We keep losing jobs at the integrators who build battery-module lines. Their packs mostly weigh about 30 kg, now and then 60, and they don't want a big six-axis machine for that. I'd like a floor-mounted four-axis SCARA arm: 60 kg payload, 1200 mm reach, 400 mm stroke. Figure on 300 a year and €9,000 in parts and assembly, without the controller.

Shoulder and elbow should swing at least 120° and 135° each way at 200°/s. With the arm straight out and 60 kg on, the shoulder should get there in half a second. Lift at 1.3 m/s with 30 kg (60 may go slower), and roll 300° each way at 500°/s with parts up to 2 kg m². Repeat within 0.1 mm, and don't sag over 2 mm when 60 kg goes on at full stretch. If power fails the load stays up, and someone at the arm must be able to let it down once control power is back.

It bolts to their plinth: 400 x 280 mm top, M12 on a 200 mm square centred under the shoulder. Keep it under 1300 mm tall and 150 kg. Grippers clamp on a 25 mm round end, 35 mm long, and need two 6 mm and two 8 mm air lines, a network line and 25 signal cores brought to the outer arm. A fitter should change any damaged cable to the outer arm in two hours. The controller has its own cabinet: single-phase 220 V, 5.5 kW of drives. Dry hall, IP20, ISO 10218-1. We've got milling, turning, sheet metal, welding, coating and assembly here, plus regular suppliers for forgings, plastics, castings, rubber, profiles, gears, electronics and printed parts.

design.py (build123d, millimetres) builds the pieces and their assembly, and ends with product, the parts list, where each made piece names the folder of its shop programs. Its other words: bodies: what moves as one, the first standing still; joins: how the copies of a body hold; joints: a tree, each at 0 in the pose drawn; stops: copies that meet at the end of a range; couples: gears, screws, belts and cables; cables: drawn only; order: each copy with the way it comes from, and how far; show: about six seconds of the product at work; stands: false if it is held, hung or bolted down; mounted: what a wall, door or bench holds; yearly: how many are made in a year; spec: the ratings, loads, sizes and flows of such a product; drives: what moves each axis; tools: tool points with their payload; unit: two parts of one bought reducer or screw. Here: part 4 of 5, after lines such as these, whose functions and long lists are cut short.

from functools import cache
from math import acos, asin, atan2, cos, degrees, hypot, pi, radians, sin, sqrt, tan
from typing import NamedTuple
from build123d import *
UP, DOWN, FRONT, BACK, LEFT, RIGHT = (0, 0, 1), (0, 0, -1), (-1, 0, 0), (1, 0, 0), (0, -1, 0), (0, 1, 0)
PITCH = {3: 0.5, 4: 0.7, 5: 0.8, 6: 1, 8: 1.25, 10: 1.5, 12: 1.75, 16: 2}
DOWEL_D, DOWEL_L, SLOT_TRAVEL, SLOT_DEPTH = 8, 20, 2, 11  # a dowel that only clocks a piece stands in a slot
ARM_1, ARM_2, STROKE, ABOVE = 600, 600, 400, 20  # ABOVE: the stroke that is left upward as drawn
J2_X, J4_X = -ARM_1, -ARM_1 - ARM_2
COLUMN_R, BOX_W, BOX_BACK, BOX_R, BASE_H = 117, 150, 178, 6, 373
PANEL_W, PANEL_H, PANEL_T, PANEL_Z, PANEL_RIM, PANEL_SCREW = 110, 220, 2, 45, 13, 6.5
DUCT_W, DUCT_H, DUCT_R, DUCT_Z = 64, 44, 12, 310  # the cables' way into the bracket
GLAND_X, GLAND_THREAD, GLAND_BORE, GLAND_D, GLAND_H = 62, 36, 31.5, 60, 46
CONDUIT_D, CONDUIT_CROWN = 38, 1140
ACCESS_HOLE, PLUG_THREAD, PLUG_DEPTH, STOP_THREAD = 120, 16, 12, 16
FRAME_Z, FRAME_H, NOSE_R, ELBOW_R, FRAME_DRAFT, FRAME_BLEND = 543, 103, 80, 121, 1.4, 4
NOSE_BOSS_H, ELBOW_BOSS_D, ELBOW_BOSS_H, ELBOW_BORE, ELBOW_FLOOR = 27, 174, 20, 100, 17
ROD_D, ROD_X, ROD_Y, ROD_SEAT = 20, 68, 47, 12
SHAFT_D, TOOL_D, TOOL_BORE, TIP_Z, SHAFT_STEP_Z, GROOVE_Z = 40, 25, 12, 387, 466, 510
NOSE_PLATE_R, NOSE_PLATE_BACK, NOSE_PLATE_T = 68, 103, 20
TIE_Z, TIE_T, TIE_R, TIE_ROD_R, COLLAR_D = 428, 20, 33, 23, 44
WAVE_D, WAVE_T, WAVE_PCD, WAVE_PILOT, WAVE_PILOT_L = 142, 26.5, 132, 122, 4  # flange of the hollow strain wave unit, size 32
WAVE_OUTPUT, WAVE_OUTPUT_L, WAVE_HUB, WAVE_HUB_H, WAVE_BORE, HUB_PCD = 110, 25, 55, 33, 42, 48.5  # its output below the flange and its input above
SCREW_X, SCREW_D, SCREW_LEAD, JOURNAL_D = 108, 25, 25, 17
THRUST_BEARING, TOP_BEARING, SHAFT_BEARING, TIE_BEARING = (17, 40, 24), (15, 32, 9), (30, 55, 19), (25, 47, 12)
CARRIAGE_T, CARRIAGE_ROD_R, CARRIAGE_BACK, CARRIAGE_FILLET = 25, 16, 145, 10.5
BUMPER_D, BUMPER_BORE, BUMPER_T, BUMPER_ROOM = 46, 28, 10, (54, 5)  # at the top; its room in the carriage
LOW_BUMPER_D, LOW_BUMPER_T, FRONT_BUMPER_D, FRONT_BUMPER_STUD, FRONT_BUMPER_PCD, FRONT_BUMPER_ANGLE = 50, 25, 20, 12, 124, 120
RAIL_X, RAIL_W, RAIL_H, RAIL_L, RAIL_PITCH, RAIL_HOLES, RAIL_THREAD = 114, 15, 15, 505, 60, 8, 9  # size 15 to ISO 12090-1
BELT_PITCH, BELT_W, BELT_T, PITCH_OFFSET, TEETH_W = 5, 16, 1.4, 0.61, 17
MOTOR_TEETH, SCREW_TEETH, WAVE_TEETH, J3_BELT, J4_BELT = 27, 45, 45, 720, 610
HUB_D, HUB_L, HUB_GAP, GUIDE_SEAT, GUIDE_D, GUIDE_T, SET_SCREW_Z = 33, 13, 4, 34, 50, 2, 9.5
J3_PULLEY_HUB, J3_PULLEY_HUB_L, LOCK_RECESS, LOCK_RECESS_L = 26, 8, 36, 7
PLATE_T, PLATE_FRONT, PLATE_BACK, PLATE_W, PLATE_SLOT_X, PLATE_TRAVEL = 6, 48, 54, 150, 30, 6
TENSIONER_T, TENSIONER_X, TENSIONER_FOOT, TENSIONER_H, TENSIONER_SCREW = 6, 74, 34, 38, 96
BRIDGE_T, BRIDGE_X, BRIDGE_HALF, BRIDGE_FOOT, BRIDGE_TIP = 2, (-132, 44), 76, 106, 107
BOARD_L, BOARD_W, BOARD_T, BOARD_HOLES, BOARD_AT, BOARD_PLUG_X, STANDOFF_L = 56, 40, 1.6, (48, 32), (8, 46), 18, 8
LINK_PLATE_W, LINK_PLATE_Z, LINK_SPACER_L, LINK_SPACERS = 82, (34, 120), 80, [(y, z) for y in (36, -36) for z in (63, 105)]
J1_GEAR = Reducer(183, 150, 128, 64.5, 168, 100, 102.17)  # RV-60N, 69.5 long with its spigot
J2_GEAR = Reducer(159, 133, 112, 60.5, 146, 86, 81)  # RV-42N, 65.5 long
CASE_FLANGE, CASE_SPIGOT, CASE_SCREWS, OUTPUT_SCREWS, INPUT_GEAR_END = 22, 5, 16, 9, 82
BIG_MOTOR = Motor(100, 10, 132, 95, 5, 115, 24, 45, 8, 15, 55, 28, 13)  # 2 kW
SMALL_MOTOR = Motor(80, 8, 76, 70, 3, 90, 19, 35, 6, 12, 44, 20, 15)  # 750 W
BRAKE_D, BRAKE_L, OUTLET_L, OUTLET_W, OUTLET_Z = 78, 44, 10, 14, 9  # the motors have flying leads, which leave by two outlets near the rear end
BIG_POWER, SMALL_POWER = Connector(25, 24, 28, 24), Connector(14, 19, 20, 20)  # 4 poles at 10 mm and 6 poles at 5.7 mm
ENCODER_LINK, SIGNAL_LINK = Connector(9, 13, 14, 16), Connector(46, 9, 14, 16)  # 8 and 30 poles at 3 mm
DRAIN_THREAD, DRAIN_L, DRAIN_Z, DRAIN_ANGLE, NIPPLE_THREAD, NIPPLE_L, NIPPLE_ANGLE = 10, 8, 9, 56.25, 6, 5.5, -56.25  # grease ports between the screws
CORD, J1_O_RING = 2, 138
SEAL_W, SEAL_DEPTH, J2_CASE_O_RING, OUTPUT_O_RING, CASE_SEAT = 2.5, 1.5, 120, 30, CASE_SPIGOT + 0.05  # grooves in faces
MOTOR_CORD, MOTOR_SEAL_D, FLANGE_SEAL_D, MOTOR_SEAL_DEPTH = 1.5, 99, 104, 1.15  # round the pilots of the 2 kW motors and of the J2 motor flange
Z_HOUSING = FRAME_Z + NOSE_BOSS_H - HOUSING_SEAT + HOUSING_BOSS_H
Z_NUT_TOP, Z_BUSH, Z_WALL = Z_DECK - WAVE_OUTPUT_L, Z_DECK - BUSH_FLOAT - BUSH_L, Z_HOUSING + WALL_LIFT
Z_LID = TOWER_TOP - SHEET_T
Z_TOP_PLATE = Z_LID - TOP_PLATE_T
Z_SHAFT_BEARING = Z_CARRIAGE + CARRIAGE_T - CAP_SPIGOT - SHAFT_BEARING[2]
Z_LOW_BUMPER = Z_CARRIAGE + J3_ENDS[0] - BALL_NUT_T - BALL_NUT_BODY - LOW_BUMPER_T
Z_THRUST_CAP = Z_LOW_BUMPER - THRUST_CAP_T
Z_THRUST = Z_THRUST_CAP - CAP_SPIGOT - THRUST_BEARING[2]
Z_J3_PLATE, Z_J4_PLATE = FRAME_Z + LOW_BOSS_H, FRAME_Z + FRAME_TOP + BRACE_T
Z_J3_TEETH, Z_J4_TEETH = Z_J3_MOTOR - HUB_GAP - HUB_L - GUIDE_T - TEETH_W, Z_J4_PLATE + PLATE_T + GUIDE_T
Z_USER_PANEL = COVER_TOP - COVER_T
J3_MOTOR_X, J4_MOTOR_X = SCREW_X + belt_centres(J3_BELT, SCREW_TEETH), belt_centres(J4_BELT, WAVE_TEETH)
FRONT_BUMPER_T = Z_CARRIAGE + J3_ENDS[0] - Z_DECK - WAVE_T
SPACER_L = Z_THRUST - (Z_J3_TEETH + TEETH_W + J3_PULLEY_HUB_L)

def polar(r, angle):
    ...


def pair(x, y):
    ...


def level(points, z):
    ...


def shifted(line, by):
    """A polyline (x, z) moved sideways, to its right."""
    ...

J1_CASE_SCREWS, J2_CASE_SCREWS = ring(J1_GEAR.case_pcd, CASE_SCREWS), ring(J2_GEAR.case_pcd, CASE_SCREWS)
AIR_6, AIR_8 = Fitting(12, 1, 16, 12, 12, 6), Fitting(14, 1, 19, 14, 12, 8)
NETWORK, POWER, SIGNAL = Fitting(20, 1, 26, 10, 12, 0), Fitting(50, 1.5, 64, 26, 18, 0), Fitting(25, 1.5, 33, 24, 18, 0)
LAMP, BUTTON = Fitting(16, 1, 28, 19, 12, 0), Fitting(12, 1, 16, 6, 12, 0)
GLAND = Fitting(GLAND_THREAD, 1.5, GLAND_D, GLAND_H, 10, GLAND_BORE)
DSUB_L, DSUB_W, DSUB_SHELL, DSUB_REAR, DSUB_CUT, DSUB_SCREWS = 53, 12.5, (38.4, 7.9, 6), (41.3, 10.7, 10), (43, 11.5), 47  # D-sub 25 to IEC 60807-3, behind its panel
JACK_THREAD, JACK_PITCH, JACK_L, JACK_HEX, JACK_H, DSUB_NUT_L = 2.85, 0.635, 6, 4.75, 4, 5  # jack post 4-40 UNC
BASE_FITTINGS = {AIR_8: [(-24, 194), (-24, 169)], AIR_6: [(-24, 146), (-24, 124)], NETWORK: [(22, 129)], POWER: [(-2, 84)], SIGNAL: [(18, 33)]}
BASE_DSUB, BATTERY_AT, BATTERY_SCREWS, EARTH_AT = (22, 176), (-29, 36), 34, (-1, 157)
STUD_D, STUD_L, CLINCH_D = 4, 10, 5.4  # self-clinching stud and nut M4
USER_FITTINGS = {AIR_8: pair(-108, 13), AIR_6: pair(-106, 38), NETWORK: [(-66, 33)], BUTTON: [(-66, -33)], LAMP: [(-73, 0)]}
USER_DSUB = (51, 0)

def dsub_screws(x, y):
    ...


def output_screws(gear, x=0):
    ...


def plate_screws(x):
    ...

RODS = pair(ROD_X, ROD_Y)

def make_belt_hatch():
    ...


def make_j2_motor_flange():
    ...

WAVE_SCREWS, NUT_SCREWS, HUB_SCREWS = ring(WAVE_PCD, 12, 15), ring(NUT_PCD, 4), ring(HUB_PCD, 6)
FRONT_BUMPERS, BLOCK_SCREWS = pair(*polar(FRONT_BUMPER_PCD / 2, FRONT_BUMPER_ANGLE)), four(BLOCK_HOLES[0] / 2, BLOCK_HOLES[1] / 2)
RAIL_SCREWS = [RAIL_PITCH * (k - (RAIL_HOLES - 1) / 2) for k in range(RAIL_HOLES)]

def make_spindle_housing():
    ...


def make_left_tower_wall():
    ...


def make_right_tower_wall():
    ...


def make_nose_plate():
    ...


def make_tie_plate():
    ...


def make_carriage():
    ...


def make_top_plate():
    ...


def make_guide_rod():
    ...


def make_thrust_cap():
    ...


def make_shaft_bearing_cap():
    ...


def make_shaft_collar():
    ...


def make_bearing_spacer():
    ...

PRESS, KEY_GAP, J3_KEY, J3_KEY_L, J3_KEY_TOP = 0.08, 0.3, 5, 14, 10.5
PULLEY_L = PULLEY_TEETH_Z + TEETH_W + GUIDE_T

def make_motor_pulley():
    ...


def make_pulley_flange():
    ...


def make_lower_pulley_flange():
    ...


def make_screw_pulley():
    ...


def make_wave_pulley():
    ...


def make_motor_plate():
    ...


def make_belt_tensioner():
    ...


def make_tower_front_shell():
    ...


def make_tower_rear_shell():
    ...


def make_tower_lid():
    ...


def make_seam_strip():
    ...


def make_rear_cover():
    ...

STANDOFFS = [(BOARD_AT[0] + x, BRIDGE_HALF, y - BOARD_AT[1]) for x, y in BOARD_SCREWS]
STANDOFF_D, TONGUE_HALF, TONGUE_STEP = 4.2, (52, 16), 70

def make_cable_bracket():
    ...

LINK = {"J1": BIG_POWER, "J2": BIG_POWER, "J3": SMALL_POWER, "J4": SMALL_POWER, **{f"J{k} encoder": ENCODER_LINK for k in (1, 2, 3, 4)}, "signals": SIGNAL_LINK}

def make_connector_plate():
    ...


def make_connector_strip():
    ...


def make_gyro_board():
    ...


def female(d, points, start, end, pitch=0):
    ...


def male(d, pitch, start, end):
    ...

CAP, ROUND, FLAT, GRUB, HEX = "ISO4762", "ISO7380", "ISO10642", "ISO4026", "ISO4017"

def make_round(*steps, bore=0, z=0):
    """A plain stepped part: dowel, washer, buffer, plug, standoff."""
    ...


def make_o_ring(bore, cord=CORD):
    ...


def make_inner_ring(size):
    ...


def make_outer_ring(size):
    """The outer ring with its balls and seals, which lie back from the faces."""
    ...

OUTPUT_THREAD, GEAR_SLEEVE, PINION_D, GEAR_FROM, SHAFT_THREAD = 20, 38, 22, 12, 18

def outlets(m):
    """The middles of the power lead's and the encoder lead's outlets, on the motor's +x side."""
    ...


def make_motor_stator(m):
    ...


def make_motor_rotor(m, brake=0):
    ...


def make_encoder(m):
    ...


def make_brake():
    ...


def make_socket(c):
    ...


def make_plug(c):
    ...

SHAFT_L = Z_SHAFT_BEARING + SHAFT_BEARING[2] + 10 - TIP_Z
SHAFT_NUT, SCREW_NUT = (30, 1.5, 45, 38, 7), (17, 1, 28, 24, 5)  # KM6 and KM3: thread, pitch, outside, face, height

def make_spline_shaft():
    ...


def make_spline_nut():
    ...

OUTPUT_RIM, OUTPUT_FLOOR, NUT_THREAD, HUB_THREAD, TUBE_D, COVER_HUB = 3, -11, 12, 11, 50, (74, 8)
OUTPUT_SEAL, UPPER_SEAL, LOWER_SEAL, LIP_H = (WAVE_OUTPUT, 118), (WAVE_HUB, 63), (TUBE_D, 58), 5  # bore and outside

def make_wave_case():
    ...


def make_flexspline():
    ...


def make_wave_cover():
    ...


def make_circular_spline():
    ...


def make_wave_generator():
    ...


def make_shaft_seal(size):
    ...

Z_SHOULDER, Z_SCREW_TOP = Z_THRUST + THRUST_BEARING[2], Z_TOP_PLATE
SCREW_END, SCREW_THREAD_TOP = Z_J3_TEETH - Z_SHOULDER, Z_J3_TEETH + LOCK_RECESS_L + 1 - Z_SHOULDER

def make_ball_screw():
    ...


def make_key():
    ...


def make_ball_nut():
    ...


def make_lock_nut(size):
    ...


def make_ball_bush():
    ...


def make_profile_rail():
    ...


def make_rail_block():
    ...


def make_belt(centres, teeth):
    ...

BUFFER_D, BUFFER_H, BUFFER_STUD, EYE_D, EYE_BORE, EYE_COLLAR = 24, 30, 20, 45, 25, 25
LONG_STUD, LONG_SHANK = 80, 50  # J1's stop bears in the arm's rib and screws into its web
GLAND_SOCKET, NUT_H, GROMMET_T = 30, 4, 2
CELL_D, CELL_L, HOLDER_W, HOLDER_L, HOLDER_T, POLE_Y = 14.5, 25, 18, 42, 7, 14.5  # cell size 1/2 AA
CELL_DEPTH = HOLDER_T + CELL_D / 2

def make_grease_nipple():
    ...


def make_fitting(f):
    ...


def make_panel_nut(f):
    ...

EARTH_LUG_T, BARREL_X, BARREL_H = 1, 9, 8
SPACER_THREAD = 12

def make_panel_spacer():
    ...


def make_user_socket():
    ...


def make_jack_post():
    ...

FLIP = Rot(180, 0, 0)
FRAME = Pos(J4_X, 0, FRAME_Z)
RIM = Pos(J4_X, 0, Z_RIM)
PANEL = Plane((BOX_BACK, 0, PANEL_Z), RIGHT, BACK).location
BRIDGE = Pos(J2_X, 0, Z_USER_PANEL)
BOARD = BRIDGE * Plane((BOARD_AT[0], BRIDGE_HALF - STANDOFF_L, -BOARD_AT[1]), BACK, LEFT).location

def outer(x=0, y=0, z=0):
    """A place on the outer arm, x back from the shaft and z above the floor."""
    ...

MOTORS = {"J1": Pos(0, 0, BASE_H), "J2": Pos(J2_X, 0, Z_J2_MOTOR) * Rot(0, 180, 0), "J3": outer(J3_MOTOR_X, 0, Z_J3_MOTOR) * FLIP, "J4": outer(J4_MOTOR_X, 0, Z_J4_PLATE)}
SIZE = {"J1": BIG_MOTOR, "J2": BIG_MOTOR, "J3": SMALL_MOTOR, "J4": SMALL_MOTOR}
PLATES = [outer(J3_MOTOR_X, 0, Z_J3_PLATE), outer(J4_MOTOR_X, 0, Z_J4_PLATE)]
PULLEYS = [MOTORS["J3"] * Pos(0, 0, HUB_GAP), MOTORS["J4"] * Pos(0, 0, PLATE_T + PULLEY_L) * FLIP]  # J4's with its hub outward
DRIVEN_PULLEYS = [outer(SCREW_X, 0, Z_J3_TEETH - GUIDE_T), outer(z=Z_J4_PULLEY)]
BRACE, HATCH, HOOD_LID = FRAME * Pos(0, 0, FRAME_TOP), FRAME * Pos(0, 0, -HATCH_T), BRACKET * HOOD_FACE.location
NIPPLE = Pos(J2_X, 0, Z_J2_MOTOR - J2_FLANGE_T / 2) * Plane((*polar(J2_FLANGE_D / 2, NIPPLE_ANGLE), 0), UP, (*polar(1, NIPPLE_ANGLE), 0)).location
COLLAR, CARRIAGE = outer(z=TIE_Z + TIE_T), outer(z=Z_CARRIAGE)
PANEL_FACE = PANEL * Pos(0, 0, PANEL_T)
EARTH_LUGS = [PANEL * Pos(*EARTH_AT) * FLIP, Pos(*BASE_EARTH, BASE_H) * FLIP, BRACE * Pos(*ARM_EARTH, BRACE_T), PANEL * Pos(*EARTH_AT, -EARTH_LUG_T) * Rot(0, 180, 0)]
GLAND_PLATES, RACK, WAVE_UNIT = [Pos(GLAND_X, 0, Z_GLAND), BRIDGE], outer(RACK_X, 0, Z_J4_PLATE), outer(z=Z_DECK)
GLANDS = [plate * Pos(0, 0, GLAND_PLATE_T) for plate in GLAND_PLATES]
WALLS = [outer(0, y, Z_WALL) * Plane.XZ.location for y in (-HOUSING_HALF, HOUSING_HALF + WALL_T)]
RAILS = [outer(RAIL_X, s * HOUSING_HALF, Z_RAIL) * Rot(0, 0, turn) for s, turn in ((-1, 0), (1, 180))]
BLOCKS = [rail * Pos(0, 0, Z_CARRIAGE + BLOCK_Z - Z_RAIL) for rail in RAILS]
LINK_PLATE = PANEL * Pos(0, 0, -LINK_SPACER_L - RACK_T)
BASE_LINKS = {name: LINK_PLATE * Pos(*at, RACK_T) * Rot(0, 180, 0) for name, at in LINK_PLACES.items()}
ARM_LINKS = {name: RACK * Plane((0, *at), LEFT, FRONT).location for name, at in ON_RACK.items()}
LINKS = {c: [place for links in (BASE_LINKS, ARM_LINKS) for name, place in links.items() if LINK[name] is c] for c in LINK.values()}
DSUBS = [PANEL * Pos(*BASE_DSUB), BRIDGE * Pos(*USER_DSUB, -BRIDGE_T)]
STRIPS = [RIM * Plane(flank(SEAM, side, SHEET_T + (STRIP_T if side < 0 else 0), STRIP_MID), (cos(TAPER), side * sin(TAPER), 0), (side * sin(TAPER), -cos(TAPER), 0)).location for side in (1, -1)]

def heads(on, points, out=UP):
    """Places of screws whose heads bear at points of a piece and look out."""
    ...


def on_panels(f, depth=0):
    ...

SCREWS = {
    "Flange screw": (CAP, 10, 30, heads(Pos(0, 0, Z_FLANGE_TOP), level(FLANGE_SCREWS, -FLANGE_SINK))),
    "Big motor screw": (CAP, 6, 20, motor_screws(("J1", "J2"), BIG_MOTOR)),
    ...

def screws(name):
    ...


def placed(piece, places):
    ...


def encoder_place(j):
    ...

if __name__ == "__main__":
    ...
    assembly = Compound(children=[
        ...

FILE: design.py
        FRAME * Pos(ARM_2, 0, ELBOW_BOSS_H) * make_j2_motor_flange(),  # J2 motor flange-1
        NIPPLE * make_grease_nipple(),  # Grease nipple-1
        FRAME * Pos(ARM_2, 0, ELBOW_BOSS_H - MOTOR_SEAL_DEPTH / 2) * make_o_ring(ELBOW_BORE, MOTOR_CORD),  # J2 O-ring-1
        MOTORS["J2"] * make_motor_stator(BIG_MOTOR),  # J2 motor stator-1
        MOTORS["J2"] * make_motor_rotor(BIG_MOTOR),  # J2 motor rotor-1
        encoder_place("J2") * make_encoder(BIG_MOTOR),  # J2 encoder-1
        outer(z=Z_NUT_TOP) * make_spline_nut(),  # Spline nut-1
        outer(z=TIP_Z) * make_spline_shaft(),  # Spline shaft-1
        outer(z=Z_HOUSING) * make_spindle_housing(),  # Spindle housing-1
        WAVE_UNIT * make_wave_case(),  # J4 reducer case-1
        WAVE_UNIT * make_wave_cover(),  # J4 reducer cover-1
        WAVE_UNIT * make_circular_spline(),  # J4 circular spline-1
        WAVE_UNIT * make_flexspline(),  # J4 flexspline-1
        WAVE_UNIT * make_wave_generator(),  # J4 wave generator-1
        WAVE_UNIT * Pos(0, 0, -WAVE_PILOT_L) * make_shaft_seal(OUTPUT_SEAL),  # J4 output seal-1
        WAVE_UNIT * Pos(0, 0, WAVE_T - LIP_H) * make_shaft_seal(UPPER_SEAL),  # J4 upper input seal-1
        WAVE_UNIT * Pos(0, 0, 1 - WAVE_OUTPUT_L) * make_shaft_seal(LOWER_SEAL),  # J4 lower input seal-1
        DRIVEN_PULLEYS[1] * make_wave_pulley(),  # Wave pulley-1
        *placed(make_ball_bush(), [outer(x, y, Z_BUSH) for x, y in RODS]),  # Ball bush
        outer(SCREW_X, 0, Z_SHOULDER) * make_ball_screw(),  # Ball screw-1
        CARRIAGE * Pos(SCREW_X, 0, 0) * make_ball_nut(),  # Ball nut-1
        outer(SCREW_X, 0, Z_THRUST) * make_inner_ring(THRUST_BEARING),  # Thrust bearing inner ring-1
        outer(SCREW_X, 0, Z_THRUST) * make_outer_ring(THRUST_BEARING),  # Thrust bearing outer ring-1
        outer(SCREW_X, 0, Z_THRUST_CAP) * make_thrust_cap(),  # Thrust cap-1
        outer(SCREW_X, 0, Z_THRUST - SPACER_L) * make_bearing_spacer(),  # Bearing spacer-1
        outer(SCREW_X + J3_KEY_TOP - J3_KEY, 0, Z_SHOULDER + SCREW_THREAD_TOP + 1) * make_key(),  # Screw key-1
        DRIVEN_PULLEYS[0] * make_screw_pulley(),  # Screw pulley-1
        *placed(make_lower_pulley_flange(), DRIVEN_PULLEYS),  # Lower pulley flange
        outer(SCREW_X, 0, Z_J3_TEETH + LOCK_RECESS_L) * FLIP * make_lock_nut(SCREW_NUT),  # Screw lock nut-1
        outer(SCREW_X, 0, Z_LOW_BUMPER) * make_round((LOW_BUMPER_D, LOW_BUMPER_T), bore=BUMPER_BORE),  # Lower stroke bumper-1
        outer(SCREW_X, 0, Z_TOP_PLATE - BUMPER_T) * make_round((BUMPER_D, BUMPER_T), bore=BUMPER_BORE),  # Stroke bumper-1
        *placed(make_round((6, 0), (FRONT_BUMPER_D, FRONT_BUMPER_T), z=-FRONT_BUMPER_STUD), heads(CARRIAGE, level(FRONT_BUMPERS, 0), DOWN)),  # Front bumper
        WALLS[0] * make_left_tower_wall(),  # Left tower wall-1
        WALLS[1] * make_right_tower_wall(),  # Right tower wall-1
        *placed(make_profile_rail(), RAILS),  # Profile rail
        *placed(make_rail_block(), BLOCKS),  # Rail block
        outer(z=Z_TOP_PLATE) * make_top_plate(),  # Top plate-1
        outer(SCREW_X, 0, Z_TOP_PLATE) * make_inner_ring(TOP_BEARING),  # Top bearing inner ring-1
        outer(SCREW_X, 0, Z_TOP_PLATE) * make_outer_ring(TOP_BEARING),  # Top bearing outer ring-1
        CARRIAGE * make_carriage(),  # Carriage-1
        outer(z=Z_SHAFT_BEARING) * make_inner_ring(SHAFT_BEARING),  # Shaft bearing inner ring-1
        outer(z=Z_SHAFT_BEARING) * make_outer_ring(SHAFT_BEARING),  # Shaft bearing outer ring-1
        CARRIAGE * Pos(0, 0, CARRIAGE_T) * make_shaft_bearing_cap(),  # Shaft bearing cap-1
        outer(z=Z_SHAFT_BEARING + SHAFT_BEARING[2]) * make_lock_nut(SHAFT_NUT),  # Shaft lock nut-1
        *placed(make_guide_rod(), [outer(x, y, TIE_Z + TIE_T - ROD_SEAT) for x, y in RODS]),  # Guide rod
        HATCH * make_belt_hatch(),  # Belt hatch-1
        outer(z=FRAME_Z - NOSE_PLATE_T) * make_nose_plate(),  # Nose plate-1
        COLLAR * make_shaft_collar(),  # Shaft collar-1
        outer(z=TIE_Z) * make_tie_plate(),  # Tie plate-1
        outer(z=TIE_Z + TIE_T - TIE_BEARING[2]) * make_inner_ring(TIE_BEARING),  # Tie bearing inner ring-1
        outer(z=TIE_Z + TIE_T - TIE_BEARING[2]) * make_outer_ring(TIE_BEARING),  # Tie bearing outer ring-1
        MOTORS["J3"] * make_motor_stator(SMALL_MOTOR),  # J3 motor stator-1
        MOTORS["J3"] * make_motor_rotor(SMALL_MOTOR, BRAKE_L),  # J3 motor rotor-1
        MOTORS["J3"] * Pos(0, 0, -SMALL_MOTOR.length) * make_brake(),  # J3 brake-1
        encoder_place("J3") * make_encoder(SMALL_MOTOR),  # J3 encoder-1
        MOTORS["J4"] * make_motor_stator(SMALL_MOTOR),  # J4 motor stator-1
        MOTORS["J4"] * make_motor_rotor(SMALL_MOTOR),  # J4 motor rotor-1
        encoder_place("J4") * make_encoder(SMALL_MOTOR),  # J4 encoder-1
        *placed(make_motor_plate(), PLATES),  # Motor plate
        *placed(make_round((12, 1.6), bore=6.4), [on * Pos(x, y, PLATE_T) for on in PLATES for x, y in plate_screws(0)]),  # Motor plate washer
        *placed(make_belt_tensioner(), [on * Pos(TENSIONER_X, 0, 0) for on in PLATES]),  # Belt tensioner
        *placed(make_motor_pulley(), PULLEYS),  # Motor pulley
        *placed(make_pulley_flange(), [p for on in PULLEYS for p in (on * Pos(0, 0, HUB_L), on * Pos(0, 0, PULLEY_L) * FLIP)]),  # Pulley flange
        outer(SCREW_X, 0, Z_J3_TEETH + (TEETH_W - BELT_W) / 2) * make_belt(J3_MOTOR_X - SCREW_X, SCREW_TEETH),  # J3 belt-1
        outer(0, 0, Z_J4_TEETH + (TEETH_W - BELT_W) / 2) * make_belt(J4_MOTOR_X, WAVE_TEETH),  # J4 belt-1
        *placed(make_round((STUD_D, STUD_L)), heads(PANEL_FACE, level(LINK_SPACERS, 0), DOWN)),  # Spacer stud
        *placed(make_panel_spacer(), heads(PANEL, level(LINK_SPACERS, 0), DOWN)),  # Panel spacer
        LINK_PLATE * make_connector_plate(),  # Connector plate-1
        RACK * make_connector_strip(),  # Connector strip-1
        *placed(make_socket(BIG_POWER), LINKS[BIG_POWER]),  # Big power socket
        *placed(make_plug(BIG_POWER), LINKS[BIG_POWER]),  # Big power plug
        *placed(make_socket(SMALL_POWER), LINKS[SMALL_POWER]),  # Small power socket
        *placed(make_plug(SMALL_POWER), LINKS[SMALL_POWER]),  # Small power plug
        *placed(make_socket(ENCODER_LINK), LINKS[ENCODER_LINK]),  # Encoder socket
        *placed(make_plug(ENCODER_LINK), LINKS[ENCODER_LINK]),  # Encoder plug
        *placed(make_socket(SIGNAL_LINK), LINKS[SIGNAL_LINK]),  # Signal socket
        *placed(make_plug(SIGNAL_LINK), LINKS[SIGNAL_LINK]),  # Signal plug
        BRIDGE * make_cable_bracket(),  # Cable bracket-1
        *placed(make_round((STANDOFF_D, STANDOFF_L + BRIDGE_T), bore=3), heads(BRIDGE * Pos(0, BRIDGE_T, 0), STANDOFFS, LEFT)),  # Board standoff
        BOARD * make_gyro_board(),  # Gyro board-1
        *placed(make_fitting(AIR_6), on_panels(AIR_6)),  # Air fitting 6
        *placed(make_fitting(AIR_8), on_panels(AIR_8)),  # Air fitting 8
        *placed(make_fitting(NETWORK), on_panels(NETWORK)),  # Network socket
        *placed(make_fitting(POWER), on_panels(POWER)),  # Power connector
        *placed(make_fitting(SIGNAL), on_panels(SIGNAL)),  # Encoder connector
        *placed(make_fitting(LAMP), on_panels(LAMP)),  # Status lamp
        *placed(make_fitting(BUTTON), on_panels(BUTTON)),  # Brake release button
        *placed(make_user_socket(), DSUBS),  # User socket
        *placed(make_jack_post(), [on * Pos(x, y, PANEL_T) for on in DSUBS for x, y in dsub_screws(0, 0)]),  # Jack post
        *placed(make_panel_nut(AIR_6), on_panels(AIR_6, PANEL_T) + on_panels(BUTTON, PANEL_T)),  # Panel nut M12
        *placed(make_panel_nut(AIR_8), on_panels(AIR_8, PANEL_T)),  # Panel nut M14
        *placed(make_panel_nut(LAMP), on_panels(LAMP, PANEL_T)),  # Panel nut M16
        *placed(make_panel_nut(NETWORK), on_panels(NETWORK, PANEL_T)),  # Panel nut M20
        *placed(make_panel_nut(SIGNAL), on_panels(SIGNAL, PANEL_T)),  # Panel nut M25
        *placed(make_panel_nut(POWER), on_panels(POWER, PANEL_T)),  # Panel nut M50
        *placed(make_panel_nut(GLAND), GLAND_PLATES),  # Panel nut M36
        RIM * make_rear_cover(),  # Rear cover-1
        RIM * make_tower_rear_shell(),  # Tower rear shell-1
        *placed(make_seam_strip(), STRIPS),  # Seam strip
        RIM * make_tower_front_shell(),  # Tower front shell-1
        outer(z=Z_LID) * make_tower_lid(),  # Tower lid-1
        *screws("Flange screw"),  # Flange screw
        *screws("Big motor screw"),  # Big motor screw
        *screws("Input gear screw"),  # Input gear screw
        *screws("J1 case screw"),  # J1 case screw
        *screws("J1 output screw"),  # J1 output screw
        *screws("J2 output screw"),  # J2 output screw
        *screws("J2 case screw"),  # J2 case screw
        *screws("J2 flange screw"),  # J2 flange screw
        *screws("Transport screw"),  # Transport screw
        *screws("End cap screw"),  # End cap screw
        *screws("Joint cover screw"),  # Joint cover screw
        *screws("Housing screw"),  # Housing screw
        *screws("J4 case screw"),  # J4 case screw
        *screws("Spline nut screw"),  # Spline nut screw
        *screws("Wave pulley screw"),  # Wave pulley screw
        *screws("Block screw"),  # Block screw
        *screws("Block set screw"),  # Block set screw
        *screws("Thrust cap screw"),  # Thrust cap screw
        *screws("Shaft cap screw"),  # Shaft cap screw
        *screws("Ball nut screw"),  # Ball nut screw
        *screws("Rod top screw"),  # Rod top screw
        *screws("Tie plate screw"),  # Tie plate screw
        *screws("Collar set screw"),  # Collar set screw
        *screws("Rod set screw"),  # Rod set screw
        *screws("Hatch screw"),  # Hatch screw
        *screws("Brace screw"),  # Brace screw
        *screws("Nose plate screw"),  # Nose plate screw
        *screws("Wall screw"),  # Wall screw
        *screws("Top plate screw"),  # Top plate screw
        *screws("Rail screw"),  # Rail screw
        *screws("Small motor screw"),  # Small motor screw
        *screws("Pulley set screw"),  # Pulley set screw
        *screws("Motor plate screw"),  # Motor plate screw
        *screws("Tensioner screw"),  # Tensioner screw
        *screws("Tension screw"),  # Tension screw
        *screws("Cable bracket screw"),  # Cable bracket screw
        *screws("Board screw"),  # Board screw
        *screws("Battery screw"),  # Battery screw
        *screws("Earth screw"),  # Earth screw
        *screws("Connector strip screw"),  # Connector strip screw
        *screws("Connector plate screw"),  # Connector plate screw
        *screws("Gland plate screw"),  # Gland plate screw
        *screws("Panel screw"),  # Panel screw
        *screws("Bracket screw"),  # Bracket screw
        *screws("Bracket cover screw"),  # Bracket cover screw
        *screws("Hood cover screw"),  # Hood cover screw
        *screws("Rear cover screw"),  # Rear cover screw
        *screws("Rear shell screw"),  # Rear shell screw
        *screws("Front shell screw"),  # Front shell screw
        *screws("Lid screw"),  # Lid screw
    ])


# ---------------------------------------------------------------- cables

def course(body, corners, d, bend=3.2):
    """Points and headings along straight runs between corners, with round bends of some diameters."""
    corners = [Vector(c) for c in corners]
    ways = [(b - a).normalized() for a, b in zip(corners, corners[1:])]
    points = [(corners[0], ways[0])]
    for corner, a, b in zip(corners[1:], ways, ways[1:]):
        angle = radians(a.get_angle(b))
        if angle < 0.001:
            continue
        r = bend * d
        back = r * tan(angle / 2)
        points += [(corner - a * back, a), (corner + (b - a).normalized() * (r / cos(angle / 2) - r), (a + b).normalized()), (corner + b * back, b)]
    points.append((corners[-1], ways[-1]))
    kept = [p for p, before in zip(points, [None] + points) if before is None or (p[0] - before[0]).length > 1]
    return [[body, [round(v, 2) for v in p], [round(v, 4) for v in way]] for p, way in kept]


ARCH_R = (GLAND_X - J2_X) / 2
ARCH_X, ARCH_Z = J2_X + ARCH_R, CONDUIT_CROWN - ARCH_R


def arch(out=0, y=0):
    """The conduit's arch, which swings with the inner arm."""
    return [["inner arm", [ARCH_X + polar(ARCH_R + out, a)[0], y, ARCH_Z + polar(ARCH_R + out, a)[1]], [-sin(radians(a)), 0, cos(radians(a))]] for a in (20, 55, 90, 125, 155)]


def cable(d, finish, through):
    return {"d": d, "finish": finish, "through": through}


def lead(j, k, way):
    """Where a motor's power lead (0) or encoder lead (1) leaves its outlet."""
    return (MOTORS[j] * Pos(outlets(SIZE[j])[k])).position + Vector(way) * (OUTLET_W if way[2] else OUTLET_L) / 2


def link_ends(links, name):
    """Where the wires enter a connector's socket and its plug."""
    return [(links[name] * Pos(0, 0, z)).position for z in (-LINK[name].rear, LINK[name].front)]


def base_end(y, z, inside):
    return Vector(BOX_BACK + PANEL_T - inside, y, PANEL_Z + z)


Z_LOW_MOUTH, Z_HIGH_MOUTH = (gland.position.Z + GLAND_H for gland in GLANDS)
BRACKET_LANE = [(100, 308), (207, 308), (224, 333), (224, 550), (GLAND_X, 670), (GLAND_X, Z_LOW_MOUTH)]
Z_UNDER_PANEL, Z_OVER_TENSIONER, J4_LEAD_AT, Z_UNDER_J1 = 744, 722, (282, 31), (182, 225)
POWER_D, ENCODER_D = {"J1": 7, "J2": 7, "J3": 5.5, "J4": 5}, 4


def harness(d, finish, lane, start_run, finish_run):
    """From the base up the bracket, over in the conduit and down to its end in the outer arm; lane: its place in the bundle."""
    out, y = polar(*lane)
    duct = [(x, y, z) for x, z in shifted(BRACKET_LANE, out)]
    low = [*start_run, (start_run[-1][0], y, duct[0][2]), *duct[1:]]
    high = [(J2_X - out, y, Z_HIGH_MOUTH), (J2_X - out, y, Z_UNDER_PANEL), *finish_run]
    return cable(d, finish, course("base", low, d) + arch(out, y) + course("outer arm", high, d))


def off_panel(start, x):
    return [start, (x, start.Y, start.Z)]

def off_plug(name, turn_x, rise_x, y=0):
    """From a plug on the connector plate, up in front of it and back from under J1's motor."""
    start = link_ends(BASE_LINKS, name)[1] + (0, y, 0)
    return [start, (turn_x, start.Y, start.Z), (turn_x, start.Y, Z_UNDER_J1[0]), (rise_x, start.Y, Z_UNDER_J1[1])]


def up_into(x, y, inside):
    return [(J2_X + x, y, Z_UNDER_PANEL), (J2_X + x, y, Z_USER_PANEL - inside)]


def down_to(name, d):
    """To the connector strip: J3's and J4's runs from behind, J2's over it and from the front."""
    side = -1 if name.startswith("J2") else 1
    end = link_ends(ARM_LINKS, name)[side < 0]
    x = end.X + side * (3.2 * d + 1.5)
    return [(x, end.Y, Z_UNDER_PANEL), (x, end.Y, end.Z), end]


def motor_lead(j, k):
    """A motor's own power lead (0) or encoder lead (1), from its outlet to its connector."""
    name, d, finish = (f"{j} encoder", ENCODER_D, GREEN) if k else (j, POWER_D[j], ORANGE)
    start = lead(j, k, {"J1": DOWN, "J2": FRONT, "J3": UP, "J4": BACK}[j])
    end = link_ends(BASE_LINKS if j == "J1" else ARM_LINKS, name)[j != "J2"]
    x, y, z = J4_X + J4_LEAD_AT[0], J4_LEAD_AT[1] * (1 if k else -1), Z_OVER_TENSIONER
    corners = {"J1": [(start.X, start.Y, Z_UNDER_J1[1]), (end.X - 3.2 * d - 1, end.Y, Z_UNDER_J1[0]), (end.X - 3.2 * d - 1, end.Y, end.Z)], "J3": [(start.X, start.Y, end.Z), end - (14, 0, 0)],
               "J4": [(x, start.Y, start.Z), (x, y, Z_J4_PLATE - 25), (x, y, z), (x + 45, end.Y, z), (end.X - 55, end.Y, z), end - (14, 0, 0)]}.get(j, [])
    return cable(d, finish, course("base" if j == "J1" else "outer arm", [start, *corners, end], d))


def pin(f, y, z):
    (py, pz), = BASE_FITTINGS[f]
    return base_end(py + y, pz + z, f.inside)


def pigtail(d, finish, start, name, y=0):
    """From a round connector of the base's panel to a socket behind it."""
    end = link_ends(BASE_LINKS, name)[0] + (0, y, 0)
    return cable(d, finish, course("base", [start, start - (1.3 * d, 0, 0), end + (1.3 * d, 0, 0), end], d))


def battery_lead(side, finish, end):
    pole = base_end(BATTERY_AT[0], BATTERY_AT[1] + side * POLE_Y, CELL_DEPTH + PANEL_T)
    turn = pole + (0, 0, side * 6)
    return cable(1.5, finish, course("base", [pole, turn, (146, turn.Y, turn.Z), (146, end.Y, end.Z), end], 1.5))


def earth_lead(start, x, run):
    return cable(3, YELLOW, course("base", [start, (x, start.Y, start.Z), *run], 3))


BARRELS = [(lug * Pos(BARREL_X, 0, BARREL_H)).position for lug in EARTH_LUGS]
BOARD_PLUG = (BOARD * Pos(BOARD_PLUG_X, 0, BOARD_T + 7)).position
BLACK, ORANGE, GREEN, BLUE, YELLOW = "black rubber", "orange plastic", "green plastic", "blue plastic", "yellow plastic"

# Supply, all from the controller (single-phase 220 V), which holds the fuses. Its two-channel stop is of category 1: the drives brake all axes, then their power is cut,
# their dynamic brakes short the windings and the J3 brake drops. J3's winding stays shorted while the release button is held, so the load sinks and does not fall.
# Its safety-rated soft axis limits (ISO 10218-1, 5.12.3; PL d) watch each axis's place and speed and start that stop early enough to halt it inside its range.
#   J1, J2 motors: 2 kW drives, 13 A, 40 A peak; six 46 A poles of the power connector, 4 x 2.5 mm2 each, through the big power sockets and plugs (50 A)
#   J3, J4 motors: 750 W drives, 4.8 A, 17 A peak; six 20 A poles, 4 x 1 mm2 each, through the small power sockets and plugs (23 A)
#   J3 brake: 24 V 0.6 A output, two more cores of 0.5 mm2 in the J3 power run; brake release button and status lamp: 24 V 0.1 A, two cores each, through the signal socket
#   four absolute encoders: 5 V 0.1 A each and RS-485; encoder connector, signal socket (J1: its own), encoder sockets; 3.6 V from the battery when off, through their blocking diodes
#   gyro board: 5 V 30 mA and RS-485; encoder connector, signal socket, sensor cable
#   earth: from the power connector, one wire each to the panel's stud and the J1 flange, and one core to each motor; from the stud to the outer arm's brace plate
#   user: 25 lines, one CAT5e, two 6 mm and two 8 mm air tubes, from panel to panel
# The harness is one spare part with its conduit, glands and gland plates. Each run ends in a plug, socket, lug or push-in tube that passes the openings under the plates
# and the duct. Its cores are ETFE-insulated, fine-stranded and braided in groups, without jackets: they fill 46% of the glands' bore and lie 2.9 mm off its wall.
# Both glands grip the bundle, so it twists in the conduit only; their inserts, the lamp's and the button's plugs and the service loops are left out
CABLES = [
    cable(CONDUIT_D, BLACK, [["base", [GLAND_X, 0, Z_LOW_MOUTH - 20], UP], ["base", [GLAND_X, 0, Z_LOW_MOUTH], UP], *arch(),
                             ["outer arm", [J2_X, 0, Z_HIGH_MOUTH], DOWN], ["outer arm", [J2_X, 0, Z_HIGH_MOUTH - 20], DOWN]]),
    *[motor_lead(j, k) for j in MOTORS for k in (0, 1)],
    *[pigtail(POWER_D[j], ORANGE, pin(POWER, *at), j) for j, at in (("J1", (-9, 11)), ("J2", (11, 10)), ("J3", (2, -10)), ("J4", (-12, -8)))],
    pigtail(3.5, BLACK, pin(POWER, -5, -15), "signals", -14), pigtail(ENCODER_D, GREEN, pin(SIGNAL, 4, 7), "J1 encoder"), pigtail(7, GREEN, pin(SIGNAL, -3, 4), "signals", 8),
    *[harness(POWER_D[j], ORANGE, lane, off_plug(j, *xs), down_to(j, POWER_D[j]))
      for j, lane, xs in (("J2", (9.3, 200), (42, 92)), ("J3", (10.1, 36), (54, 104)), ("J4", (10.3, 327), (54, 104)))],
    *[harness(ENCODER_D, GREEN, lane, off_plug("signals", 32, 80, y), down_to(f"{j} encoder", ENCODER_D))
      for j, lane, y in (("J2", (3, 313), 3), ("J3", (4.3, 241), -4), ("J4", (5.2, 23), 10))],
    harness(3.5, BLACK, (3.7, 112), off_plug("signals", 32, 80, 18), [(BOARD_PLUG.X, 20, Z_UNDER_PANEL), (BOARD_PLUG.X, 44, BOARD_PLUG.Z), BOARD_PLUG]),
    harness(2.5, BLACK, (1.9, 45), off_plug("signals", 32, 80, -11), up_into(*USER_FITTINGS[LAMP][0], LAMP.inside)),
    harness(2.5, BLACK, (6.2, 138), off_plug("signals", 32, 80, -18), up_into(*USER_FITTINGS[BUTTON][0], BUTTON.inside)),
    harness(6, BLACK, (9.8, 158), off_panel(base_end(*BASE_DSUB, PANEL_T + DSUB_REAR[2]), 134), up_into(*USER_DSUB, BRIDGE_T + DSUB_REAR[2])),
    harness(5.5, BLUE, (10.1, 123), off_panel(base_end(*BASE_FITTINGS[NETWORK][0], NETWORK.inside), 124), up_into(*USER_FITTINGS[NETWORK][0], NETWORK.inside)),
    *[harness(f.bore, BLUE, lane, off_panel(base_end(*low, f.inside), x), up_into(*high, f.inside - 2))
      for f, lanes, rises in ((AIR_8, [(8.8, 79), (8.8, 287)], (140, 131)), (AIR_6, [(9.8, 1), (9.8, 241)], (123, 116)))
      for lane, x, low, high in zip(lanes, rises, BASE_FITTINGS[f], USER_FITTINGS[f])],
    battery_lead(1, "red plastic", pin(SIGNAL, -7, -3)),
    battery_lead(-1, "black plastic", pin(SIGNAL, -3, -7)),
    earth_lead(pin(POWER, 4, 13), 148, [(148, BARRELS[0].Y, BARRELS[0].Z), BARRELS[0]]),
    earth_lead(pin(POWER, 10, 11), 140, [(140, 44, 165), (140, 44, 290), (BARRELS[1].X, BARRELS[1].Y, 290), BARRELS[1]]),
    harness(3, YELLOW, (3, 180), off_panel(BARRELS[3], 150),
            [(J2_X - 60, -64, Z_UNDER_PANEL), (J4_X + 400, -64, Z_UNDER_PANEL), (BARRELS[2].X, BARRELS[2].Y, Z_UNDER_PANEL), BARRELS[2]]),
]


# ---------------------------------------------------------------- product

WHITE, SILVER, BRIGHT, DARK = "#e2e2ea paint", "#b3b4ba paint", "aluminium", "#55555a paint"
ALUMINIUM, STEEL, SHEET = "aluminium 6061-T6", "mild steel S235", "steel DC01"
MADE = {
    "Base": ("aluminium A356", WHITE), "J1 flange": (STEEL, WHITE), "Connector panel": (SHEET, DARK), "Conduit bracket": ("aluminium A356", WHITE),
    "Bracket cover": (SHEET, WHITE), "Inner arm": (ALUMINIUM, WHITE), "End cap": ("ABS", "#e2e2ea plastic"), "Shoulder cover": ("ABS", "#e2e2ea plastic"),
    "Elbow cover": ("ABS", "#e2e2ea plastic"), "Outer arm frame": ("aluminium A356", SILVER), "J2 motor flange": (ALUMINIUM, BRIGHT),
    "Spindle housing": (ALUMINIUM, BRIGHT), "Wave pulley": (ALUMINIUM, BRIGHT), "Thrust cap": (ALUMINIUM, BRIGHT), "Bearing spacer": ("steel C45", "steel"),
    "Screw pulley": (ALUMINIUM, BRIGHT), "Left tower wall": (ALUMINIUM, BRIGHT), "Top plate": (ALUMINIUM, BRIGHT), "Carriage": (ALUMINIUM, BRIGHT),
    "Shaft bearing cap": (ALUMINIUM, BRIGHT), "Guide rod": ("hardened shaft steel", "steel"), "Nose plate": (ALUMINIUM, BRIGHT),
    "Shaft collar": ("stainless steel 303", "stainless steel"), "Tie plate": (ALUMINIUM, BRIGHT), "Motor plate": (STEEL, "zinc steel"),
    "Belt tensioner": (STEEL, "zinc steel"), "Motor pulley": (ALUMINIUM, BRIGHT), "Pulley flange": (ALUMINIUM, BRIGHT), "Cable bracket": (SHEET, DARK),
    "Gyro board": ("FR4", "green plastic"), "Rear cover": ("ABS", "#e2e2ea plastic"), "Tower rear shell": (SHEET, WHITE), "Seam strip": (SHEET, WHITE),
    "Tower front shell": (SHEET, WHITE), "Tower lid": (SHEET, WHITE), "Belt hatch": (SHEET, SILVER),
    "Brace plate": (ALUMINIUM, BRIGHT), "Lower pulley flange": (ALUMINIUM, BRIGHT), "Hood cover": (SHEET, WHITE),
    "Right tower wall": (ALUMINIUM, BRIGHT), "Gland plate": (SHEET, WHITE), "Connector strip": (SHEET, "zinc steel"), "Connector plate": (SHEET, "zinc steel"),
}


def bought(name, grams=None, finish="steel", material="steel", threads=None):
    return {"bought": name, "finish": finish, "material": material, **({"grams": grams} if grams else {}), **({"threads": threads} if threads else {})}


def motor_pieces(j, name, grams):
    m = SIZE[j]
    name = f"{j} AC servo motor {name}, 3000 rpm (6000 at most), with shaft seal, flying leads and 23-bit multi-turn absolute encoder"
    return {f"{j} motor stator": bought(name, grams[0], "black paint"),
            f"{j} motor rotor": bought(name, grams[1], threads=female(6, [(0, 0)], m.shaft_l, m.shaft_l - SHAFT_THREAD)),
            f"{j} encoder": bought(name, grams[2], "black plastic", "PA6-GF30"),
            **({f"{j} brake": bought(name, grams[3], "black paint")} if j == "J3" else {})}


def reducer_pieces(j, size, gear, grams, case_threads=None):
    # The outside diameter, the length and the ratio are those of this size; the pilots and bolt circles are estimates
    name = f"cycloidal reducer RV-{size}N, ratio {gear.ratio}, with angular-contact main bearings, oil seal and input gear"
    return {f"{j} reducer case": bought(name, grams[0], "blackened steel", threads=case_threads), f"{j} input gear": bought(name, grams[2]),
            f"{j} reducer output": bought(name, grams[1], threads=female(10, output_screws(gear), gear.height, gear.height - OUTPUT_THREAD))}


def bearing_pieces(piece, name, grams):
    return {f"{piece} inner ring": bought(name, grams / 3), f"{piece} outer ring": bought(name, 2 * grams / 3)}


def fitting(name, f, grams, finish="nickel", material="brass"):
    return bought(name, grams, finish, material, male(f.thread, f.pitch, 0, -f.inside))


SPLINE = "ball spline 40, hollow shaft, sealed flanged nut, ends and flange's rim ground to order"
WAVE = "hollow-shaft strain wave reducer unit, hat type, size 32, ratio 30, with cross-roller, input bearings and seals, greased for life, bore 42 and output face to order"
BALL_SCREW = "ball screw 25 x 25, ground, with flanged nut"
WAVE_RATIO = 30 + 1  # the flexspline stands still and the circular spline turns
BRIGHT_SCREWS = ("Transport screw", "End cap screw", "Rear shell screw", "Bracket screw", "Nose plate screw", "Tie plate screw", "Hatch screw")
PIECES = {
    **{name: {"folder": name.lower().replace(" ", "_"), "material": material, "finish": finish} for name, (material, finish) in MADE.items()},
    "Panel gland plate": {"folder": "gland_plate", "material": SHEET, "finish": DARK},
    **{name: {"bought": f"{standard} M{d}x{length}", **({"finish": "stainless steel"} if standard == ROUND or name in BRIGHT_SCREWS else {})}
       for name, (standard, d, length, _) in SCREWS.items()},
    **motor_pieces("J1", "2 kW 6.4 N m", (4600, 1500, 250)), **motor_pieces("J2", "2 kW 6.4 N m", (4600, 1500, 250)),
    **motor_pieces("J3", "750 W 2.39 N m with 24 V spring brake 5 N m", (1550, 520, 110, 850)), **motor_pieces("J4", "750 W 2.39 N m", (1550, 500, 110)),
    **reducer_pieces("J1", 60, J1_GEAR, (3300, 5600, 290)), **reducer_pieces("J2", 42, J2_GEAR, (2300, 4000, 290), female(6, J2_CASE_SCREWS, 0, CASE_FLANGE)),
    "Spline nut": bought(SPLINE, 1700),
    "Spline shaft": bought(SPLINE, 4900, "chrome", threads=male(SHAFT_NUT[0], SHAFT_NUT[1], SHAFT_L, SHAFT_L - 11)),
    "J4 reducer case": bought(WAVE, 850, "blackened steel"), "J4 reducer cover": bought(WAVE, 350), "J4 flexspline": bought(WAVE, 200),
    "J4 circular spline": bought(WAVE, 1200, "blackened steel", threads=female(8, NUT_SCREWS, -WAVE_OUTPUT_L, NUT_THREAD - WAVE_OUTPUT_L)),
    "J4 wave generator": bought(WAVE, 600, threads=female(3, HUB_SCREWS, WAVE_HUB_H, WAVE_HUB_H - HUB_THREAD)),
    **{f"J4 {where} seal": bought(WAVE, grams, "black rubber", "rubber NBR") for where, grams in (("output", 12), ("upper input", 6), ("lower input", 6))},
    "Ball screw": bought(BALL_SCREW, 2000, threads=male(SCREW_NUT[0], SCREW_NUT[1], SCREW_END, SCREW_THREAD_TOP)), "Ball nut": bought(BALL_SCREW, 620),
    **bearing_pieces("Thrust bearing", "sealed angular contact ball bearing pair 7203-2RS DB, 17 x 40 x 24, greased for life", 132), **bearing_pieces("Shaft bearing", "double-row angular contact ball bearing 3006-2RS, 30 x 55 x 19", 165),
    **{f"{piece} {part} ring": {"bought": name} for piece, name in (("Top bearing", "BEARING 6002"), ("Tie bearing", "BEARING 6005")) for part in ("inner", "outer")},
    "Ball bush": bought("linear ball bush LM20LUU", 180),
    "Profile rail": bought(f"profile rail, size 15, {RAIL_L} long, tapped M5 from below", 720,
                           threads=[{"male": False, "d": 5, "pitch": PITCH[5], "from": [0, 0, z], "to": [0, RAIL_THREAD, z]} for z in RAIL_SCREWS]),
    "Rail block": bought("long flanged ball block for profile rail size 15, sealed, light preload, C 17 kN, M0 290 N m", 290),
    "Shaft lock nut": bought("bearing lock nut KM6, M30 x 1.5, with thread lock", 43, threads=female(SHAFT_NUT[0], [(0, 0)], 0, SHAFT_NUT[4], SHAFT_NUT[1])),
    "Screw lock nut": bought("bearing lock nut KM3, M17 x 1, with thread lock", 13, threads=female(SCREW_NUT[0], [(0, 0)], 0, SCREW_NUT[4], SCREW_NUT[1])),
    "Screw key": bought("parallel key DIN 6885 5 x 5 x 14", 3), "Dowel": {"bought": f"ISO2338 {DOWEL_D}x{DOWEL_L}"}, "Motor plate washer": {"bought": "ISO7089 M6"},
    "Duct grommet": bought(f"oval edge grommet {DUCT_W} x {DUCT_H}", 10, "black rubber", "rubber"),
    "J3 belt": bought(f"toothed belt 16 AT5 / {J3_BELT}, 5 mm pitch, steel cord", 40, "black rubber", "rubber"),
    "J4 belt": bought(f"toothed belt 16 AT5 / {J4_BELT}, 5 mm pitch, steel cord", 33, "black rubber", "rubber"),
    "J1 O-ring": {"bought": f"ORING {J1_O_RING}x{CORD}"}, "J2 O-ring": {"bought": f"ORING {ELBOW_BORE}x{MOTOR_CORD}"}, "J2 case O-ring": {"bought": f"ORING {J2_CASE_O_RING}x{CORD}"},
    "Output O-ring": {"bought": f"ORING {OUTPUT_O_RING}x{CORD}"}, "Motor O-ring": {"bought": f"ORING {BIG_MOTOR.pilot}x{MOTOR_CORD}"},
    "Stroke bumper": bought(f"urethane bumper washer {BUMPER_D} x {BUMPER_BORE} x {BUMPER_T}, 90 Shore A", 12, "yellow plastic", "TPU"),
    "Lower stroke bumper": bought(f"urethane bumper {LOW_BUMPER_D} x {BUMPER_BORE} x {LOW_BUMPER_T}, 90 Shore A", 40, "yellow plastic", "TPU"),
    "Front bumper": bought(f"urethane bumper {FRONT_BUMPER_D} x {FRONT_BUMPER_T:g} with steel stud M6, 95 Shore A", 20, "yellow plastic", "TPU", male(6, PITCH[6], 0, -FRONT_BUMPER_STUD)),
    "Stop buffer": bought(f"urethane-sleeved stop pin {BUFFER_D} x {BUFFER_H} with M{STOP_THREAD} stud, class 12.9", 100, "grey plastic", "steel", male(STOP_THREAD, PITCH[STOP_THREAD], 0, -BUFFER_STUD)),
    "Long stop buffer": bought(f"urethane-sleeved stop pin {BUFFER_D} x {BUFFER_H} with M{STOP_THREAD} x {LONG_STUD} stud and fitted shank, class 12.9", 190, "grey plastic", "steel",
                               male(STOP_THREAD, PITCH[STOP_THREAD], -LONG_SHANK, -LONG_STUD)),
    "Lifting eye": bought("eye bolt DIN 580 M10", 110, "zinc steel", threads=male(10, 1.5, 0, -17)),
    "Grease plug": bought("screw plug DIN 908 M16 x 1.5, with sealant on its thread", 22, threads=male(PLUG_THREAD, 1.5, 0, -PLUG_DEPTH)),
    "Vent plug": bought("vent valve plug M16 x 1.5, opens at 0.2 bar, with sealant on its thread", 45, "zinc steel", threads=male(PLUG_THREAD, 1.5, 0, -PLUG_DEPTH)),
    "Drain plug": bought("taper screw plug DIN 906 M10 x 1, with sealant on its thread", 3, threads=male(DRAIN_THREAD, 1, 0, -DRAIN_L)),
    "Grease nipple": bought("angled grease nipple DIN 71412 C, M6 x 1", 8, "zinc steel", threads=male(NIPPLE_THREAD, 1, 0, -NIPPLE_L)),
    **{f"{piece} {half}": bought(f"keyed and latched wire-to-wire connector, {poles}", grams, "black plastic", "PA6") for half in ("socket", "plug") for piece, poles, grams in (
        ("Big power", "4 poles, 600 V 50 A", 18), ("Small power", "6 poles, 600 V 23 A", 7), ("Encoder", "8 poles, 5 A", 2), ("Signal", "30 poles, 5 A", 7))},
    "Conduit gland": fitting("swivel conduit gland M36 x 1.5 for 38 mm conduit, with strain relief", GLAND, 70, "black plastic", "PA6"),
    "Air fitting 6": fitting("bulkhead push-in air fitting 6 mm", AIR_6, 16), "Air fitting 8": fitting("bulkhead push-in air fitting 8 mm", AIR_8, 22),
    "Network socket": fitting("RJ45 CAT5e bulkhead socket M20", NETWORK, 20, "black plastic", "PA6"),
    "Power connector": fitting("keyed round connector M50, 250 V, 6 poles of 46 A and 20 of 20 A", POWER, 280), "Encoder connector": fitting("keyed round connector M25, 26 poles", SIGNAL, 70),
    "Status lamp": fitting("panel LED lamp 24 V 0.5 W, red", LAMP, 15, "#b01818 plastic", "PC"), "Brake release button": fitting("momentary push button M12, 24 V 2 A", BUTTON, 10),
    "User socket": bought("D-sub socket, 25 poles, with clinch nuts", 14, "nickel", threads=female(JACK_THREAD, dsub_screws(0, 0), 0, -DSUB_NUT_L, JACK_PITCH)),
    "Jack post": bought("D-sub jack post 4-40 UNC", 0.7, "nickel", "brass", male(JACK_THREAD, JACK_PITCH, 0, -JACK_L)),
    "Earth lug": bought("right-angle ring cable lug M4, serrated", None, "tin", "copper"),
    "Panel spacer": bought(f"hexagon spacer M4 x {LINK_SPACER_L}, tapped at both ends", 24, "zinc steel",
                           threads=female(4, [(0, 0)], 0, SPACER_THREAD) + female(4, [(0, 0)], LINK_SPACER_L, LINK_SPACER_L - SPACER_THREAD)),
    "Spacer stud": {"bought": f"STUD M{STUD_D}x{STUD_L}"},
    "Earth stud": {"bought": f"STUD M{STUD_D}x{STUD_L}"}, "Earth nut": {"bought": "ISO4032 M4"}, "Cover nut": {"bought": "CLINCH M4"}, "Gland plate nut": {"bought": "CLINCH M4"},
    "Encoder battery": bought("primary lithium cell ER14250 3.6 V 1.2 Ah", 10, "blue plastic"),
    "Battery holder": bought("battery holder 1/2 AA with spring contacts and two leads", 5, "black plastic", "PA6", female(3, pair(0, BATTERY_SCREWS / 2), 0, -HOLDER_T)),
    "Board standoff": {"bought": f"STANDOFF M3x{STANDOFF_L + BRIDGE_T}"},
    **{f"Panel nut M{f.thread}": bought(f"panel lock nut M{f.thread} x {f.pitch}", None, "nickel", "brass", female(f.thread, [(0, 0)], 0, -NUT_H, f.pitch))
       for f in (AIR_6, AIR_8, LAMP, NETWORK, SIGNAL, POWER, GLAND)},
}


def some(name, *numbers):
    """Copies by their numbers; all of them, for a screw."""
    return [f"{name}-{k}" for k in numbers or range(1, len(SCREWS[name][3]) + 1)]


def each(*names):
    return [copy for name in names for copy in (some(name) if name in SCREWS else [f"{name}-1"])]


def put(copies, way=None, travel=60):
    return {"put": [copies] if isinstance(copies, str) else copies, **({"from": list(way), "travel": travel} if way else {})}


def drive_in(name, *numbers, lift=12):
    """Steps that drive screws in along their axes, those that look the same way together."""
    _, _, length, places = SCREWS[name]
    ways = {}
    for k in numbers or range(1, len(places) + 1):
        ways.setdefault(tuple(round(v, 4) + 0 for v in places[k - 1].z_axis.direction), []).append(f"{name}-{k}")
    return [put(copies, way, length + lift) for way, copies in ways.items()]


def group(name, *steps):
    return {"group": name, "steps": list(steps)}


def motor_parts(j):
    return each(f"{j} motor stator", f"{j} motor rotor", f"{j} encoder", *(["J3 brake"] if j == "J3" else []))


def link(name, k):
    return [f"{name} socket-{k}", f"{name} plug-{k}"]


def belt_drive(j, k, out, back, *more):
    """The pulley with its flanges, on the motor, on its plate with its tensioner; out is the way the shaft points."""
    return [
        group(f"{j} pulley", put(f"Motor pulley-{k}"), put(f"Pulley flange-{2 * k - 1}", UP, 20), put(f"Pulley flange-{2 * k}", DOWN, 10)),
        group(f"{j} drive", put(f"Motor plate-{k}"), put(motor_parts(j), back, 50), *drive_in("Small motor screw", *range(4 * k - 3, 4 * k + 1)),
              put(f"@{j} pulley", out, 50), *drive_in("Pulley set screw", 2 * k - 1, 2 * k), put(f"Belt tensioner-{k}", UP, 60), *drive_in("Tension screw", k), *more),
        put(f"@{j} drive", UP, 160), *drive_in("Tensioner screw", 2 * k - 1, 2 * k),
        put(some("Motor plate washer", *range(4 * k - 3, 4 * k + 1)), UP, 10), *drive_in("Motor plate screw", *range(4 * k - 3, 4 * k + 1)),
    ]


def loop_on(belt):
    return {"put": [belt], "in_place": "wound"}  # an endless belt, looped over the pulley's flange


def flanged(name, k):
    return group(name, put(f"{name}-1"), put(f"Lower pulley flange-{k}", DOWN, 10))


BASE_SOCKETS = [*some("Air fitting 6", 1, 2), *some("Air fitting 8", 1, 2), *each("Network socket", "Power connector", "Encoder connector")]
BASE_NUTS = [*some("Panel nut M12", 1, 2), *some("Panel nut M14", 1, 2), *each("Panel nut M20", "Panel nut M25", "Panel nut M50")]
USER_SOCKETS = [*some("Air fitting 6", 3, 4), *some("Air fitting 8", 3, 4), "Network socket-2", *each("Status lamp", "Brake release button")]
USER_NUTS = [*some("Panel nut M12", 3, 4, 5), *some("Panel nut M14", 3, 4), "Panel nut M20-2", "Panel nut M16-1"]
IN_BASE = [("Big power", 1), ("Encoder", 1), ("Signal", 1), ("Small power", 1), ("Small power", 2), ("Big power", 2)]
ON_STRIP = [("Big power", 3), ("Small power", 3), ("Small power", 4), ("Encoder", 2), ("Encoder", 3), ("Encoder", 4)]
WAVE_FIXED = each("J4 reducer case", "J4 reducer cover", "J4 flexspline", "J4 output seal", "J4 upper input seal")
WAVE_TURNING = each("J4 circular spline", "J4 lower input seal")


def gland_end(plate, k):
    """One end of the harness: its gland is fixed in its plate before the plugs are crimped on."""
    return [group(plate, put(f"{plate}-1"), put(f"Conduit gland-{k}", UP, 20), put(f"Panel nut M36-{k}", DOWN, 15)),
            put(f"@{plate}", UP, 20), *drive_in("Gland plate screw", *range(4 * k - 3, 4 * k + 1))]


def tower_wall(side, k, way):
    """A wall with its rail, onto the spindle housing."""
    return [group(f"{side} wall", put(f"{side} tower wall-1"), put(f"Profile rail-{k}", tuple(-Vector(way)), 10), *drive_in("Rail screw", *range(RAIL_HOLES * (k - 1) + 1, RAIL_HOLES * k + 1))),
            put(f"@{side} wall", way, 30), *drive_in("Wall screw", *range(6 * k - 5, 6 * k + 1))]


def both_rings(name):
    return each(f"{name} inner ring", f"{name} outer ring")


# Screws go in with medium thread lock, except those through plastic and those of the earth lugs. Each belt is tensioned before its motor plate's screws are tightened.
# Each rail block is pressed on its shoulder by the set screws before its own four screws are tightened.
# The rails' screws are tightened one by one as the carriage is run past them, and the ball nut's and the top plate's with the carriage at the top, so that all follow the shaft.
# The shaft's lock nut is tightened, and at overhaul undone, with the shaft bearing's cap off: the cap's bore leaves no room for the socket.
# The reducers are drained below, J1 at the drain plug and J2 at the grease plug, and get a weighed charge of grease from above, which just covers their gears.
# J1 is filled through the vent plug's hole and is then full, so its vent lets off what warmth adds. J2 is filled at the nipple, loosened afterwards to let the air out,
# and the room between its reducer and its motor stays empty.
# The rear cover is threaded over the conduit before that is fixed to the bracket. For service, with the tower in place, its back is tipped up 4 degrees,
# it is drawn 12 mm from under the tower's wall, its skirt springing over the lip, and it is lifted along the conduit.
# Service: J1's motor comes out through the open foot, the other motors and the board from under the rear cover, the battery with the connector panel.
# J3's motor: with the shaft on its bumpers, unplug it, take out its four screws, shift it forward so that the belt falls slack, and lift it with its pulley
# through its plate and the brace plate's window. The screw pulley then comes off downward through the hatch, with the nose plate lowered, and the J3 belt with it.
# J3's tension screw is turned by a spanner through the brace plate's last window, its motor plate's screws by a key through the four holes.
# The harness: unplug it at the connector strip, the user panel and the connector plate, take off the bracket's two covers and unscrew both gland plates.
# The J4 belt runs round the shaft and the screw, and is changed at overhaul, with the top plate and the carriage off.
# For hoisting, the arms are folded and strapped together, and a second leg of the sling goes round the outer arm's nose to keep the robot upright.
ORDER = [
    put("Base-1"), put(some("Dowel", 1, 2), UP, 20), {"put": ["Duct grommet-1"], "path": [[-130, 0, 0], [0, 0, 110]]},
    group("J1 drive", put("J1 flange-1"), put("Drain plug-1", (*polar(1, DRAIN_ANGLE), 0), 15), put("Motor O-ring-1", DOWN, 10), put(motor_parts("J1"), DOWN, 60), *drive_in("Big motor screw", 1, 2, 3, 4), put("Earth lug-2", DOWN, 10),
          *drive_in("Earth screw", 1)),
    put("@J1 drive", UP, 180), *drive_in("Flange screw"), put("J1 O-ring-1", UP, 60),
    group("J1 reducer", put(each("J1 reducer case", "J1 reducer output", "J1 input gear")), put("Dowel-3", UP, 20)),
    put("@J1 reducer", UP, 60), *drive_in("J1 case screw"), *drive_in("Input gear screw", 1),
    put("Output O-ring-1", UP, 10), put("Inner arm-1", UP, 90), *drive_in("J1 output screw"), put("Vent plug-1", UP, 80),
    group("J2 reducer", put(each("J2 reducer case", "J2 reducer output", "J2 input gear")), put("Dowel-4", DOWN, 20)),
    put("Output O-ring-2", UP, 80), put("@J2 reducer", UP, 90), *drive_in("J2 output screw"),
    put("J2 case O-ring-1", UP, 10), put("Outer arm frame-1", UP, 40), *drive_in("J2 case screw"), put("Stop buffer-1", DOWN, 20), put("Long stop buffer-1", DOWN, LONG_STUD + 5), *drive_in("Transport screw"),
    *belt_drive("J3", 1, DOWN, UP, loop_on("J3 belt-1")), put("Dowel-5", UP, 20),
    group("spindle", put("Spindle housing-1"), put(both_rings("Thrust bearing"), UP, 60), put("Thrust cap-1", UP, 30), *drive_in("Thrust cap screw"),
          put("Lower stroke bumper-1", UP, 30), *tower_wall("Left", 1, LEFT), *tower_wall("Right", 2, RIGHT)),
    put("@spindle", UP, 120), *drive_in("Housing screw", lift=70), put(some("Ball bush", 1, 2), UP, 600),
    group("roll unit", put(each("Spline nut", "Spline shaft")), put([*WAVE_FIXED, *WAVE_TURNING, "J4 wave generator-1"], UP, 520), *drive_in("Spline nut screw")),
